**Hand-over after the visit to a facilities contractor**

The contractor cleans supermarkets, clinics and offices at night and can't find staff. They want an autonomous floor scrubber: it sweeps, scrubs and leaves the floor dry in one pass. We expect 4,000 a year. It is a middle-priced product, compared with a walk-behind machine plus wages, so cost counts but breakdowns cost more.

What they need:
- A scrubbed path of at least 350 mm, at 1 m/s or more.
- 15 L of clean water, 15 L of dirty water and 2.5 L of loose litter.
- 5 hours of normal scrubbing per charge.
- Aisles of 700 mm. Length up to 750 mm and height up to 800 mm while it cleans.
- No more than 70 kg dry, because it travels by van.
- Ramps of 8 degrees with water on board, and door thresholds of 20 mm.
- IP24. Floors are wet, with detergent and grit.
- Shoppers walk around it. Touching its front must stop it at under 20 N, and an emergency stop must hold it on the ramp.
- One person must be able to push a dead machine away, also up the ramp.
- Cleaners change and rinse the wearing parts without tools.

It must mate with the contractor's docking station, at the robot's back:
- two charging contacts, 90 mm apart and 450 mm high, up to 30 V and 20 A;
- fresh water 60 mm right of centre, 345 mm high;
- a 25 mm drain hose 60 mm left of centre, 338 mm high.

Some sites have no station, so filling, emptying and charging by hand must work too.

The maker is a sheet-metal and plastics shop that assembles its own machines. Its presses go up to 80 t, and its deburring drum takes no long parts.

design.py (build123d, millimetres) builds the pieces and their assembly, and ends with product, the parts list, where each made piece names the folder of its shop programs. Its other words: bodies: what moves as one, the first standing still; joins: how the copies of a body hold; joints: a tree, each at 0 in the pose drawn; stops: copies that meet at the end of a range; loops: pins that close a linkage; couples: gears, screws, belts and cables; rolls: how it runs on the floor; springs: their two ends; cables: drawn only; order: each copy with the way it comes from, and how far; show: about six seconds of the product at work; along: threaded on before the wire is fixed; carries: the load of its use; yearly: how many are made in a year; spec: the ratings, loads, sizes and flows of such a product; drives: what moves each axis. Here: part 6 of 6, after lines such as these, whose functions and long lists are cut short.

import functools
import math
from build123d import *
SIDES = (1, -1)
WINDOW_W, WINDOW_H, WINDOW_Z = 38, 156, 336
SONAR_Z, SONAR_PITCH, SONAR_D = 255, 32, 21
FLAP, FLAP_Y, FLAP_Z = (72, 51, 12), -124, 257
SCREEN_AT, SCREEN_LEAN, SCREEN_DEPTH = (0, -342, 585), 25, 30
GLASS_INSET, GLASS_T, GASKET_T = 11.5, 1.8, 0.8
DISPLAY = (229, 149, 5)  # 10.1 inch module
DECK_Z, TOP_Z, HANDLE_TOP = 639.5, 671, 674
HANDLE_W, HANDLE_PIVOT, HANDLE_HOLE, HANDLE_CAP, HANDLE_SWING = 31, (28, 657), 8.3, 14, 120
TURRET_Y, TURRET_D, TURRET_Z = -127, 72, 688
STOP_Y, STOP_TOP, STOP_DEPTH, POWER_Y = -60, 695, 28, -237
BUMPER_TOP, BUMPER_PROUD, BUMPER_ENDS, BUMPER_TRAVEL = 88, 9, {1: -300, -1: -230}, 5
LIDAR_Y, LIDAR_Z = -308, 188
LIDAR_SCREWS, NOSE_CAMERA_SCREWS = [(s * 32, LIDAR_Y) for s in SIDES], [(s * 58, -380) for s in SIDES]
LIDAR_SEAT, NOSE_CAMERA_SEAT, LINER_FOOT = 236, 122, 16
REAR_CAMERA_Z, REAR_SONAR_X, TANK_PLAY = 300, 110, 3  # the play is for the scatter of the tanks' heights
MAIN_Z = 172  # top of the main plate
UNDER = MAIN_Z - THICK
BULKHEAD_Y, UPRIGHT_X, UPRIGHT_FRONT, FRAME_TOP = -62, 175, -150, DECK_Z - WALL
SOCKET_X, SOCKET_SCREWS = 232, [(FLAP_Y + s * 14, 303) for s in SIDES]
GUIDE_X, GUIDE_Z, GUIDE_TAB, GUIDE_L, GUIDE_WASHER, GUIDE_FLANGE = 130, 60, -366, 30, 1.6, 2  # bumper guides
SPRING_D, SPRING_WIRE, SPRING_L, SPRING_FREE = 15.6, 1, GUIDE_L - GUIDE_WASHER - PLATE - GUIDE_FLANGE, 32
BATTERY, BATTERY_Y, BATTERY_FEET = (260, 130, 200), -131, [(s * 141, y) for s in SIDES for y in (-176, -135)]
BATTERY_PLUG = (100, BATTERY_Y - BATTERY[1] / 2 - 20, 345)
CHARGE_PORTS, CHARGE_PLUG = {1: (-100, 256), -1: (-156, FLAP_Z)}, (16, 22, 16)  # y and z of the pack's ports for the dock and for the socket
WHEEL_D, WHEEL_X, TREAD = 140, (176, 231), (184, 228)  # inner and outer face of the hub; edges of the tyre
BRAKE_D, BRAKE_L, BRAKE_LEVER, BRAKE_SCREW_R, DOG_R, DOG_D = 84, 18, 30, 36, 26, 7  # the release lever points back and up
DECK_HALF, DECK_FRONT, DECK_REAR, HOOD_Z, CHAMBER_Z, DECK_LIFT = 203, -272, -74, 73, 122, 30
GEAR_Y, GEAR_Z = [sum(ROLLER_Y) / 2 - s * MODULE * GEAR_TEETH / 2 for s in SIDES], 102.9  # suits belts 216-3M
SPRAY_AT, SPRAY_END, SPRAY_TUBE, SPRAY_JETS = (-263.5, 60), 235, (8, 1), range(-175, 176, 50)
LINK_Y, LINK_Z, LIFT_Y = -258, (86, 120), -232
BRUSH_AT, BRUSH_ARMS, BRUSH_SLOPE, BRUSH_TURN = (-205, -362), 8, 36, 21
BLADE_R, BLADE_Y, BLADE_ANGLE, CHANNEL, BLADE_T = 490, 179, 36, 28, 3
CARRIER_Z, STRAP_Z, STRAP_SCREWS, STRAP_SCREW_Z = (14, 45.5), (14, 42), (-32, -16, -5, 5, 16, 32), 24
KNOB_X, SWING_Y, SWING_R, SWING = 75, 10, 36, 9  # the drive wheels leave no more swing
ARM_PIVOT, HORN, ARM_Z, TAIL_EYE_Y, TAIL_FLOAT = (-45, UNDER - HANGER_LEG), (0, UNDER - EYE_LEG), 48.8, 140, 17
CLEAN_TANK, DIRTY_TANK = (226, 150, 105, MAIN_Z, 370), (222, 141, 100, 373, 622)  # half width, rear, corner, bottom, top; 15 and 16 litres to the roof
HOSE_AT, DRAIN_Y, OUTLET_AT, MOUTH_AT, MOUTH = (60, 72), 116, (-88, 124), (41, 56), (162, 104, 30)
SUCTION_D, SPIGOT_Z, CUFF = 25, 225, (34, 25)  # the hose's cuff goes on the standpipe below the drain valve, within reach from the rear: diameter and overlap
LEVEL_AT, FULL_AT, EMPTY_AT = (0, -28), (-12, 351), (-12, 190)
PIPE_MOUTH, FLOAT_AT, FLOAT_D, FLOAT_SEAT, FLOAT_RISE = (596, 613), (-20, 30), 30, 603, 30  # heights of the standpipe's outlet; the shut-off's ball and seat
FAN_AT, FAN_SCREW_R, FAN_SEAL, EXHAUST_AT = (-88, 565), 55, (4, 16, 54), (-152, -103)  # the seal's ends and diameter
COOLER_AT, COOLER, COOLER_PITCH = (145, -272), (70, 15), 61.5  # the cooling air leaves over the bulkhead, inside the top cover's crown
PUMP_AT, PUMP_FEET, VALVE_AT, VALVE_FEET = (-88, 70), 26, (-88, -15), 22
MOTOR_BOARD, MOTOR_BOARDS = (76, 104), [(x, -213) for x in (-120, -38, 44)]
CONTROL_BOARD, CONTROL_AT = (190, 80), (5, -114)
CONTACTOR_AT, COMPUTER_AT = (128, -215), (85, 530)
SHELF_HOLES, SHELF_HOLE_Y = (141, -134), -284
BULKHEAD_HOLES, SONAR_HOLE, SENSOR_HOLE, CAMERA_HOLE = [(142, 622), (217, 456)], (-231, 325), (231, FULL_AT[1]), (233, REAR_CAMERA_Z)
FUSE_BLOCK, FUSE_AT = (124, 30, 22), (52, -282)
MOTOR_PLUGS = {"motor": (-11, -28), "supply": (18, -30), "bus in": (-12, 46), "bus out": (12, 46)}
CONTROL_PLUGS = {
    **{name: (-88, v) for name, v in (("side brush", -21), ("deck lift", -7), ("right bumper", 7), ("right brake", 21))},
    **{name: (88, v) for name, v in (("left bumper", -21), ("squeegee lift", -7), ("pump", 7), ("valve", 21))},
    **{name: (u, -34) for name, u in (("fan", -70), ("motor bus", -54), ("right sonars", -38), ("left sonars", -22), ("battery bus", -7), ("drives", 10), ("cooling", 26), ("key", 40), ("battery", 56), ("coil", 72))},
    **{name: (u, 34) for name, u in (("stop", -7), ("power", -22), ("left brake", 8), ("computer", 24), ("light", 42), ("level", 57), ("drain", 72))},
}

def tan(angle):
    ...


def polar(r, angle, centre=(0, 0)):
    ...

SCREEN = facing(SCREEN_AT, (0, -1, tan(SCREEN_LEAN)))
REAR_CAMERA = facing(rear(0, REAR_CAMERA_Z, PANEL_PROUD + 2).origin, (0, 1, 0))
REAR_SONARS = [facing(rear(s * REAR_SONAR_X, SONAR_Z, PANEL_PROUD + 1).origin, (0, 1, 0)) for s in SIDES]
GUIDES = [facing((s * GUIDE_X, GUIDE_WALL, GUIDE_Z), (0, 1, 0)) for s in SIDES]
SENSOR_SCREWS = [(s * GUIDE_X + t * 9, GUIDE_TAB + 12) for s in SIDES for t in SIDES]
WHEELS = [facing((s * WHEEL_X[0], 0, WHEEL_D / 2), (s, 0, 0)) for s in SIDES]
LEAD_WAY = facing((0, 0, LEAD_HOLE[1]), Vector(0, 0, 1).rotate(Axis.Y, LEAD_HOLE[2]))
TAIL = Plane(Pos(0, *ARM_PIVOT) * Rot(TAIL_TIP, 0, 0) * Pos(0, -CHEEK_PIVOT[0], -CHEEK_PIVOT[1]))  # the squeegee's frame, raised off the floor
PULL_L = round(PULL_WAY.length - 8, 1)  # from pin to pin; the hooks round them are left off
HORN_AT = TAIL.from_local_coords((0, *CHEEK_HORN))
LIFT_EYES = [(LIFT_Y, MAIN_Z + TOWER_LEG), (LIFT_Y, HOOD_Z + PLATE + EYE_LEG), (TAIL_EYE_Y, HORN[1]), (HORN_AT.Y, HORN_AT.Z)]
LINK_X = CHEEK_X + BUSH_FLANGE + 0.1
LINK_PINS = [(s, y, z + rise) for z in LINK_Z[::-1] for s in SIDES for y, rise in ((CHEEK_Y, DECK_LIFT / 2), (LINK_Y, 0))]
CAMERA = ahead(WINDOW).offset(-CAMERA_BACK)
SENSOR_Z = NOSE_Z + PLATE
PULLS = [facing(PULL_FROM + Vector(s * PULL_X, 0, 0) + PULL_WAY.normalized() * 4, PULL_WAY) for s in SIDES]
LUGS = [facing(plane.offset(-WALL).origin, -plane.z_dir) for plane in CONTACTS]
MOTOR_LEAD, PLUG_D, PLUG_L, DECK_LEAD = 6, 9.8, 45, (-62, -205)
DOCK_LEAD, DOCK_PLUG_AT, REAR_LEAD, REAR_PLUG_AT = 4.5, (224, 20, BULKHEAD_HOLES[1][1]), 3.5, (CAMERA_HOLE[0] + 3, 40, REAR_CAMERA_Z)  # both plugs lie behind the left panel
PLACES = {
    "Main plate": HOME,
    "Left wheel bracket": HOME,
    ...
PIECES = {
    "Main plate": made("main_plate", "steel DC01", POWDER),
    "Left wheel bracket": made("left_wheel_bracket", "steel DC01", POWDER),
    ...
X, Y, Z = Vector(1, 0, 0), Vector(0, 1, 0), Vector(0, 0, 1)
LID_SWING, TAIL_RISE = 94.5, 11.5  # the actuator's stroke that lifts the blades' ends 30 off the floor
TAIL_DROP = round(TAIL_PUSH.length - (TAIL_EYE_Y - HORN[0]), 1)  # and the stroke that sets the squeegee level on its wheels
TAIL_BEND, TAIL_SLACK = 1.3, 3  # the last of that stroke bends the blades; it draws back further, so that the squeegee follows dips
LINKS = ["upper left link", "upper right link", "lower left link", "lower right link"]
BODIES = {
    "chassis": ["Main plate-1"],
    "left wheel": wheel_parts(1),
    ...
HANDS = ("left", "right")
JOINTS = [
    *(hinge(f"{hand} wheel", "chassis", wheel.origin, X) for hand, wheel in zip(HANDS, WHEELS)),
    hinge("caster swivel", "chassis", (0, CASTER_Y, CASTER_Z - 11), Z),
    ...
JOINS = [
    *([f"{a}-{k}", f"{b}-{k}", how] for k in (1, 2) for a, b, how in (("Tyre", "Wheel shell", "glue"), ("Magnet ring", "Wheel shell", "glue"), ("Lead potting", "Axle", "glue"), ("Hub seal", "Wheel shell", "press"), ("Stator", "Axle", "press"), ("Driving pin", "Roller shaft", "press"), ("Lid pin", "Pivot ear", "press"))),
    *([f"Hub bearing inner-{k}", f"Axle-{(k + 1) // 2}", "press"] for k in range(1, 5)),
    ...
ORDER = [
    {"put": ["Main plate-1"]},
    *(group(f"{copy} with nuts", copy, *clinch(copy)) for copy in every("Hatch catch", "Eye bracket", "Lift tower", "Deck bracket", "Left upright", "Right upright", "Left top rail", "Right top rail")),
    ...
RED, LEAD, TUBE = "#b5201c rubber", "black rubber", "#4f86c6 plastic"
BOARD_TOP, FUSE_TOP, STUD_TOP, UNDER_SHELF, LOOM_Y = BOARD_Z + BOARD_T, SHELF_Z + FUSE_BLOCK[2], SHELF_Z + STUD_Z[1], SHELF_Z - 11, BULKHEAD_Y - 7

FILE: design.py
def cable(d, *route, finish=LEAD, bend=3.7):
    """A run through corners, each rounded to bend diameters; a corner is a point on the chassis, or (body, point)."""
    bodies, points = zip(*((c[0], Vector(c[1])) if isinstance(c, tuple) and isinstance(c[0], str) else ("chassis", Vector(c)) for c in route))
    ways = [(b - a).normalized() for a, b in zip(points, points[1:])]
    stations = [(bodies[0], points[0], ways[0])]
    for body_name, corner, a, b in zip(bodies[1:], points[1:], ways, ways[1:]):
        leg = bend * d * tan(a.get_angle(b) / 2)
        stations += [(body_name, corner - a * leg, a), (body_name, corner + b * leg, b)]
    stations.append((bodies[-1], points[-1], ways[-1]))
    stations = [s for s, onward in zip(stations, stations[1:]) if (onward[1] - s[1]).length > 1] + stations[-1:]
    return {"d": d, "finish": finish, "through": [[name, [round(v, 2) for v in at], [round(v, 4) for v in way]] for name, at, way in stations]}


def plug(name, z=BOARD_TOP):
    return CONTROL_AT[0] + CONTROL_PLUGS[name][0], CONTROL_AT[1] + CONTROL_PLUGS[name][1], z


def motor_plug(k, name, z=BOARD_TOP):
    return MOTOR_BOARDS[k][0] + MOTOR_PLUGS[name][0], MOTOR_BOARDS[k][1] + MOTOR_PLUGS[name][1], z


def fuse(k):
    """Terminals of the fuse block, from minus (-3) to plus (3)."""
    return FUSE_AT[0] + 18 * k, FUSE_AT[1], FUSE_TOP


def down_to(end, z):
    x, y, _ = end
    return (x, y, z), end


def arch(start, end, z):
    return *down_to(start, z)[::-1], *down_to(end, z)


def through_shelf(name, x, z=435):
    """Up through a window of the shelf, and over into a plug at the control board's side."""
    return (x, plug(name)[1], UNDER_SHELF), (x, plug(name)[1], z), *down_to(plug(name), z)


def from_the_nose(x, y, name, window_x):
    """Between the deck's links, up in front of the battery and back under the shelf."""
    return (x, y, 146), (x, y, UNDER_SHELF), *through_shelf(name, window_x)


def from_the_tail(x, name, window_x, z=435):
    """Up through the left loom slot, beside the battery."""
    return (x, LOOM_Y, 150), (x, LOOM_Y, 300), (window_x, plug(name)[1], 350), (window_x, plug(name)[1], z), *down_to(plug(name), z)


def computer_port(x, z):
    return (x, BULKHEAD_Y - 16, COMPUTER_AT[1] + 47), (x, BULKHEAD_Y - 16, z)


def sonar_tail(k, along=0, up=0):
    """A point beside the tail of a sonar, along the robot's side toward its rear."""
    plane = PLACES["Sonar"][k - 1]
    return plane.from_local_coords((math.copysign(along, plane.origin.X * along), up, -16.5))


def wheel_cable(s, k, shelf_x):
    """From the stator's web into the axle's slanted hole, out through its plug, and up beside the battery."""
    z, rise = WHEEL_D / 2, [(s * 141, LOOM_Y, 200), (shelf_x, LOOM_Y, 260)] * (s < 0)
    hub = [WHEELS[s < 0].from_local_coords(LEAD_WAY.from_local_coords((0, 0, far)) + Z * 0.7) for far in (23, 0)]
    low = *hub, (s * 58, 0, z), (s * 58, -58, z), (s * 141, LOOM_Y, z + 10)
    return cable(MOTOR_LEAD, *low, *rise, (shelf_x, LOOM_Y, 320), (shelf_x, SHELF_HOLE_Y, 320), (shelf_x, SHELF_HOLE_Y, 448), *down_to(motor_plug(k, "motor"), 448), bend=3.1)


def brake_lead(s):
    return (s * 167, -BRAKE_D / 2, WHEEL_D / 2), (s * 167, LOOM_Y, WHEEL_D / 2)


def charge_cable(lug, up, high, x, finish):
    """From a contact's lug round the dirty tank, through the in-line plug, and down to the pack's charge port."""
    start, (px, py, z), (y, low) = lug.from_local_coords((18, 0, 4.2)), DOCK_PLUG_AT, CHARGE_PORTS[1]
    z, low = z + up, low - 2 * up
    route = (start.X + 40, 148, high), (146, 148, high), (197, 119, z), (px, 68, z), (px, py - 36, z), (218, -45, z), (218, y + 12, z), (x, y + 12, 330), (x, y + 12, low), (BATTERY[0] / 2 + CHARGE_PLUG[2], y, low)
    return cable(DOCK_LEAD, start, start + X * 8, *route, finish=finish)


def drip_loop(x, y, name, z):
    """Down beside the control board, so that water drops off, and then up and over into a plug."""
    return (x, y, z - 30), (x, y + 22, z - 30), (x, y + 22, z), *down_to(plug(name), z)


def rear_sonar(s, x):
    return s * x, REAR_SONARS[0].origin.Y - 16.5, SONAR_Z


PACK = Vector(BATTERY_PLUG)
CABLES = [
    # power
    cable(6, PACK + X * 10, (110, -242, PACK.Z), (156, -242, PACK.Z), (156, -162, PACK.Z), (156, -162, 490), *down_to((138, CONTACTOR_AT[1], STUD_TOP), 490), finish=RED),
    cable(6, *arch((118, CONTACTOR_AT[1], STUD_TOP), fuse(3), 490), finish=RED),
    cable(6, PACK - X * 10, (90, -240, PACK.Z), (-45, -268, PACK.Z), (-45, -268, 475), *down_to(fuse(-3), 475)),
    cable(3, PACK + Z * 4, (PACK.X, -230, PACK.Z + 4), (PACK.X, -230, UNDER_SHELF), (122, -165, UNDER_SHELF), (122, -165, 466), *down_to(plug("battery bus"), 466)),
    *(cable(4, *arch(fuse(k - 2), motor_plug(k, "supply"), z)) for k, z in enumerate((462, 436, 436))),
    cable(4, *arch(fuse(1), plug("drives"), 456)),
    cable(5, *down_to(fuse(2), 500)[::-1], *down_to((FAN_AT[0], -175, FAN_AT[1] - 43), 500)),
    cable(3, (138, CONTACTOR_AT[1] + 31, STUD_TOP - 4), (138, -172, STUD_TOP - 4), *down_to(plug("battery"), STUD_TOP - 4), finish=RED),
    cable(3, (CONTACTOR_AT[0], CONTACTOR_AT[1] + 21, 428), (CONTACTOR_AT[0], -176, 428), *down_to(plug("coil"), 428)),
    cable(3, (SOCKET_X - 30, FLAP_Y, FLAP_Z), (148, FLAP_Y, FLAP_Z), (148, FLAP_Y - 20, 360), (148, FLAP_Y - 20, 438), *down_to(plug("key"), 438)),
    cable(6, (26 - SOCKET_X, FLAP_Y, FLAP_Z), (9 - UPRIGHT_X, FLAP_Y, FLAP_Z), (-162, CHARGE_PORTS[-1][0], FLAP_Z), (-BATTERY[0] / 2 - CHARGE_PLUG[2], *CHARGE_PORTS[-1]), bend=3),
    charge_cable(LUGS[0], -3, 450, 212, RED),
    charge_cable(LUGS[1], 3, 468, 222, LEAD),
    # motors and brakes
    wheel_cable(1, 2, SHELF_HOLES[0]),
    wheel_cable(-1, 0, SHELF_HOLES[1]),
    cable(4, *brake_lead(1), *from_the_tail(167, "left brake", 158, 480)[1:]),
    cable(4, *brake_lead(-1), (-167, LOOM_Y, UNDER_SHELF), (-112, LOOM_Y, UNDER_SHELF), *through_shelf("right brake", -112)),
    cable(MOTOR_LEAD, ("deck", (-106, GEAR_Y[0] + 28.5, GEAR_Z)), ("deck", (-106, -168, GEAR_Z)), (DECK_LEAD[0], -165, 128), (*DECK_LEAD, 128), (*DECK_LEAD, 260), (-58, SHELF_HOLE_Y, 335), (-58, SHELF_HOLE_Y, 448), *down_to(motor_plug(1, "motor"), 448), bend=3.1),
    cable(3, (BRUSH_AT[0] + 15.5, BRUSH_AT[1], 122), (-67, -358, 122), (-67, -290, 146), *from_the_nose(-67, -213, "side brush", -112)),
    cable(3, ("deck actuator", (0, LIFT_Y + 17, 255)), ("deck actuator", (0, -203, 255)), (-40, -203, 300), (-40, -203, UNDER_SHELF), *through_shelf("deck lift", -112)),
    cable(3, ("squeegee actuator", (0, 100, HORN[1] - 17)), ("squeegee actuator", (0, 100, 104)), (36, 72, 108), (42, 30, 112), (110, -24, 150), *from_the_tail(149, "squeegee lift", 149)),
    cable(3, (PUMP_AT[0] + 19, PUMP_AT[1] + 20, 142), (-58, PUMP_AT[1] + 20, 142), (-44, PUMP_AT[1] + 20, 163), (96, PUMP_AT[1] + 20, 163), (104, -6, 155), *from_the_tail(154, "pump", 154)),
    cable(3, (VALVE_AT[0] + 12, VALVE_AT[1], 120), (-56, VALVE_AT[1], 120), (-56, 40, 140), (-50, 72, 163), (-50, 96, 163), (102, 96, 163), (112, -18, 158), *from_the_tail(158.5, "valve", 158)),
    cable(3, (HOSE_AT[0] + 12, DRAIN_Y, CLEAN_TANK[4] - 78), (HOSE_AT[0] + 12, DRAIN_Y, 188), (HOSE_AT[0] + 16, HOSE_AT[1], 188), (HOSE_AT[0] + 16, HOSE_AT[1], 145), (112, 30, 145), (122, -40, 145), *from_the_tail(163, "drain", 150, 445)),
    cable(3, (*plug("fan")[:2], FAN_AT[1] - 36.4), plug("fan")),
    cable(2.5, (134, COOLER_AT[1] + COOLER[0] / 2, 234), (134, -222, 234), (134, -222, UNDER_SHELF), (134, -166, UNDER_SHELF), (134, -166, 458), *down_to(plug("cooling"), 458)),
    cable(3, *arch(plug("motor bus"), motor_plug(0, "bus in"), 430)),
    *(cable(3, *arch(motor_plug(k, "bus out"), motor_plug(k + 1, "bus in"), 424)) for k in (0, 1)),
    # buttons and sensors
    cable(4, (0, STOP_Y - 9.5, TOP_Z - STOP_DEPTH), (0, STOP_Y - 28, TOP_Z - STOP_DEPTH), (0, STOP_Y - 28, 580), *down_to(plug("stop"), 520)),
    cable(3, (0, POWER_Y, TOP_Z - 26), (0, POWER_Y, 590), (-8, -130, 520), *down_to(plug("power"), 460)),
    *(cable(2.5, (s * GUIDE_X, SENSOR_SCREWS[0][1], SENSOR_Z + 6), (s * GUIDE_X, -357, 112), (s * 60, -357, 112), (s * 60, -290, 146), *from_the_nose(s * 60, -214, f"{hand} bumper", s * 120)) for s, hand in zip(SIDES, HANDS)),
    cable(2.5, (LEVEL_AT[0] + 4, LEVEL_AT[1], 629.5), (139, LEVEL_AT[1], 629.5), (139, -52, 625), (139, -140, 625), *drip_loop(139, -140, "level", 468)),
    cable(2.5, (100, 130, FRAME_TOP - 4), (112, 118, 631), (148, 96, 629), (148, -20, 629), (144, -52, 625), (144, -135, 625), *drip_loop(150, -135, "light", 475)),
    *(cable(2.5, sonar_tail(k, -7), sonar_tail(k, -30), (s * 85, -308, 300), (s * 85, -308, 475), *down_to(plug(f"{hand} sonars"), 475)) for k, s, hand in zip((2, 3), SIDES, HANDS)),
    *(cable(2.5, sonar_tail(a, 7), sonar_tail(b, -7)) for a, b in ((2, 1), (3, 4), (6, 5), (7, 8), (9, 10))),
    *(cable(2.5, sonar_tail(a, 7), sonar_tail(a, 35), sonar_tail(b, -30), sonar_tail(b, -7)) for a, b in ((1, 6), (4, 7))),
    cable(2.5, sonar_tail(8, 7), sonar_tail(8, 25), sonar_tail(8, 25, 70), (SONAR_HOLE[0], -90, SONAR_HOLE[1]), (SONAR_HOLE[0], 20, SONAR_HOLE[1]), sonar_tail(9, -25), sonar_tail(9, -7)),
    # computer
    cable(5, (*plug("computer")[:2], COMPUTER_AT[1] - 47), plug("computer")),
    cable(5, *computer_port(40, 610), (20, -260, 600), SCREEN.from_local_coords((10, -20, -SCREEN_DEPTH - 20)), SCREEN.from_local_coords((10, -20, -GLASS_T - DISPLAY[2]))),
    cable(2.5, (233.5, EMPTY_AT[0], EMPTY_AT[1] + 5), (233.5, FULL_AT[0], FULL_AT[1] - 5)),
    cable(2.5, (233.5, FULL_AT[0] - 5, FULL_AT[1]), (233.5, -30, FULL_AT[1]), (SENSOR_HOLE[0], -45, FULL_AT[1]), (SENSOR_HOLE[0], -124, FULL_AT[1]), (200, -124, COMPUTER_AT[1]), (165, -124, COMPUTER_AT[1]), (165, -78, COMPUTER_AT[1]), (COMPUTER_AT[0] + 62, -78, COMPUTER_AT[1])),
    cable(3, *computer_port(60, 618), (60, TURRET_Y, 618), (0, TURRET_Y, 640), (0, TURRET_Y, TURRET_Z - 22)),
    cable(REAR_LEAD, REAR_CAMERA.from_local_coords((-9.5, 0, -16)), (140, 157, REAR_CAMERA_Z), (205, 128, REAR_CAMERA_Z), (REAR_PLUG_AT[0], 70, REAR_CAMERA_Z), (REAR_PLUG_AT[0], -20, REAR_CAMERA_Z), (CAMERA_HOLE[0], -50, REAR_CAMERA_Z),
          (CAMERA_HOLE[0], -78, REAR_CAMERA_Z), (204, -78, 380), (204, -78, 490), (204, -100, 512), (162, -100, 512), (162, -76, 512), (COMPUTER_AT[0] + 62, -76, 512), bend=3.2),
    cable(2.5, rear_sonar(-1, REAR_SONAR_X - 7), rear_sonar(1, REAR_SONAR_X - 7)),
    cable(2.5, rear_sonar(-1, REAR_SONAR_X - 7), rear_sonar(-1, 60), REAR_CAMERA.from_local_coords((30, 0, -16)), REAR_CAMERA.from_local_coords((9.5, 0, -16))),
    cable(3.5, *computer_port(80, 600), (80, -240, 590), *down_to((0, CAMERA.origin.Y + 4, WINDOW_Z + 62), 450)),
    cable(3.5, *computer_port(100, 600), (100, -240, 560), (-26, -282, 480), (-26, -282, 330), (-20, -264, 295), (-20, -264, LIDAR_SEAT + 14), (-20, LIDAR_Y + 23, LIDAR_SEAT + 14)),
    cable(3.5, *computer_port(120, 600), (120, -220, 590), (-26, -289, 550), (-26, -289, 360), (66, -226, 325), (66, -206, 290), (66, -206, 152), (64, -300, 152), (30, -340, 127), (30, NOSE_CAMERA_SCREWS[0][1] + 9, 127)),

    # water and air
    cable(SUCTION_D, ("squeegee", TAIL.from_local_coords((*polar(20, -60, (0, BLADE_Y)), CARRIER_Z[1] + 21))), (*HOSE_AT, TAIL.from_local_coords((*HOSE_AT, CARRIER_Z[1] + 21)).Z), (*HOSE_AT, SPIGOT_Z - 3), finish="#3a3d44 plastic", bend=3.3),
    cable(6, *arch((*OUTLET_AT, MAIN_Z - 22), (PUMP_AT[0], PUMP_AT[1] - 32, UNDER - 57), 84), finish=TUBE),
    cable(6, (PUMP_AT[0], PUMP_AT[1] - 57, UNDER - 25), (VALVE_AT[0], VALVE_AT[1] + 22, UNDER - 25), finish=TUBE),
    cable(6, (VALVE_AT[0], VALVE_AT[1] - 22, UNDER - 25), (VALVE_AT[0], -60, UNDER - 25), (-SPRAY_END - 8, -60, 135), ("deck", (-SPRAY_END - 8, -200, 112)), ("deck", (-SPRAY_END - 8, SPRAY_AT[0], 112)), ("deck", (-SPRAY_END - 8, SPRAY_AT[0], SPRAY_AT[1] + 18)), finish=TUBE),
]

product = {
    "name": "Autonomous floor scrubber (PUDU CC1)",
    "yearly": 4000,
    "pieces": PIECES,
    "bodies": BODIES,
    "joins": JOINS,
    "joints": JOINTS,
    "loops": [
        *({"between": [link, "deck"], "at": [s * LINK_X, y, z], "axis": list(X)} for link, (s, y, z) in zip(LINKS[1:], LINK_PINS[3::2])),
        {"between": ["deck rod", "deck"], "at": [0, *LIFT_EYES[1]], "axis": list(X)},
        {"between": ["squeegee rod", "squeegee arm"], "at": list(HORN_AT), "axis": list(X)},
    ],
    "couples": [
        {"follows": "countershaft", "drive": "brush motor", "ratio": -1, "between": ["Gear pulley-2", "Gear pulley-1"]},
        {"follows": "front roller", "drive": "brush motor", "between": ["Gear pulley-1", "Roller pulley-1"], "belt": "Belt-1"},
        {"follows": "rear roller", "drive": "countershaft", "between": ["Gear pulley-2", "Roller pulley-2"], "belt": "Belt-2"},
    ],
    "stops": [
        {"joint": "bumper", "at": 0, "between": ["Guide screw-1", "Guide washer-1"]},
        {"joint": "bumper", "at": BUMPER_TRAVEL, "between": ["Bumper-1", "Buffer-2"]},
        *({"joint": "squeegee swing", "at": s * SWING, "between": ["Pivot bush-10", "Squeegee arm-1"]} for s in SIDES),
        {"joint": "handle", "at": 0, "between": ["Handle-1", "Top cover-1"]},
        {"joint": "handle", "at": HANDLE_SWING, "between": ["Handle-1", "Top cover-1"]},
        {"joint": "lid", "at": 0, "between": ["Tank lid-1", "Top cover-1"]},
        {"joint": "lid", "at": LID_SWING, "between": ["Tank lid-1", "Pivot ear-1"]},
        *({"joint": "float", "at": at, "between": ["Float ball-1", end]} for at, end in ((0, "Float cage-1"), (FLOAT_RISE, "Riser-1"))),
    ],
    "springs": [
        *({"copy": f"Bumper spring-{k}", "from": ["chassis", list(plane.offset(SPRING_L).origin)], "to": ["bumper", list(plane.origin)]} for k, plane in enumerate(GUIDES, 1)),
        *({"copy": f"Squeegee spring-{k}", "from": ["chassis", list(plane.offset(PULL_L).origin)], "to": ["squeegee arm", list(plane.origin)]} for k, plane in enumerate(PULLS, 1)),
    ],
    "drives": [
        *({"joint": f"{hand} wheel", "by": [f"Stator-{k}", f"Magnet ring-{k}"], "rated": 6, "peak": 15, "speed": 982, "brake": True} for k, hand in enumerate(HANDS, 1)),
        {"joint": "brush motor", "by": ["Brush motor-1", "Motor shaft-1"], "rated": 0.64, "peak": 1.4, "speed": 10800},
        {"joint": "side brush", "by": ["Side motor-1", "Side shaft-1"], "rated": 0.5, "peak": 1.5, "speed": 900},
        {"joint": "deck lift", "by": ["Deck actuator-1", "Deck rod-1"], "rated": 750, "peak": 1000, "speed": 10},
        {"joint": "squeegee lift", "by": ["Tail actuator-1", "Tail rod-1"], "rated": 750, "peak": 1000, "speed": 10},
    ],
    "rolls": {"along": [0, -1, 0], "wheels": [["left wheel", "Tyre-1"], ["right wheel", "Tyre-2"], ["caster wheels", "Caster wheels-1"]]},
    "cables": CABLES,
    "order": ORDER,
    "show": [
        {"move": {"squeegee lift": TAIL_BEND - TAIL_DROP, "squeegee swing": SWING / 2}, "seconds": 0.5},
        {"move": {"roll": 400, "side brush": 1440, "brush motor": 3600, "squeegee swing": 0}, "seconds": 2.6, "steady": True},
        {"move": {"deck lift": DECK_LIFT, "squeegee lift": TAIL_RISE}, "seconds": 1},
        {"move": {"lid": 80}, "seconds": 0.7},
        {"move": {"lid": 0}, "seconds": 0.6},
        {"move": {"handle": HANDLE_SWING}, "seconds": 1},
    ],
    "carries": [{"on": ["Clean tank-1"], "newtons": 150}, {"on": ["Dirty tank-1"], "newtons": 150}],
    "spec": {
        "size": [None, None, 695], "grams": 60000, "volts": 25.6, "watts": 255, "run_hours": 5, "ip": 24,
        "loads": [{"in": "Dirty tank-1", "bar": 0.15}],  # it is suction, not pressure
        "flows": [
            {"of": "water", "bar": 1, "in": [-SPRAY_END - 8, SPRAY_AT[0], SPRAY_AT[1] + 14], "out": [SPRAY_JETS[-1], SPRAY_AT[0], SPRAY_AT[1] - 3.5], "bore": 0.8},
            {"of": "air", "bar": 0.15, "in": [*HOSE_AT, SPIGOT_Z + 5], "out": [*EXHAUST_AT, UNDER], "open": {"float": 0}, "shut": {"float": FLOAT_RISE}, "bore": 20},
        ],
    },
}
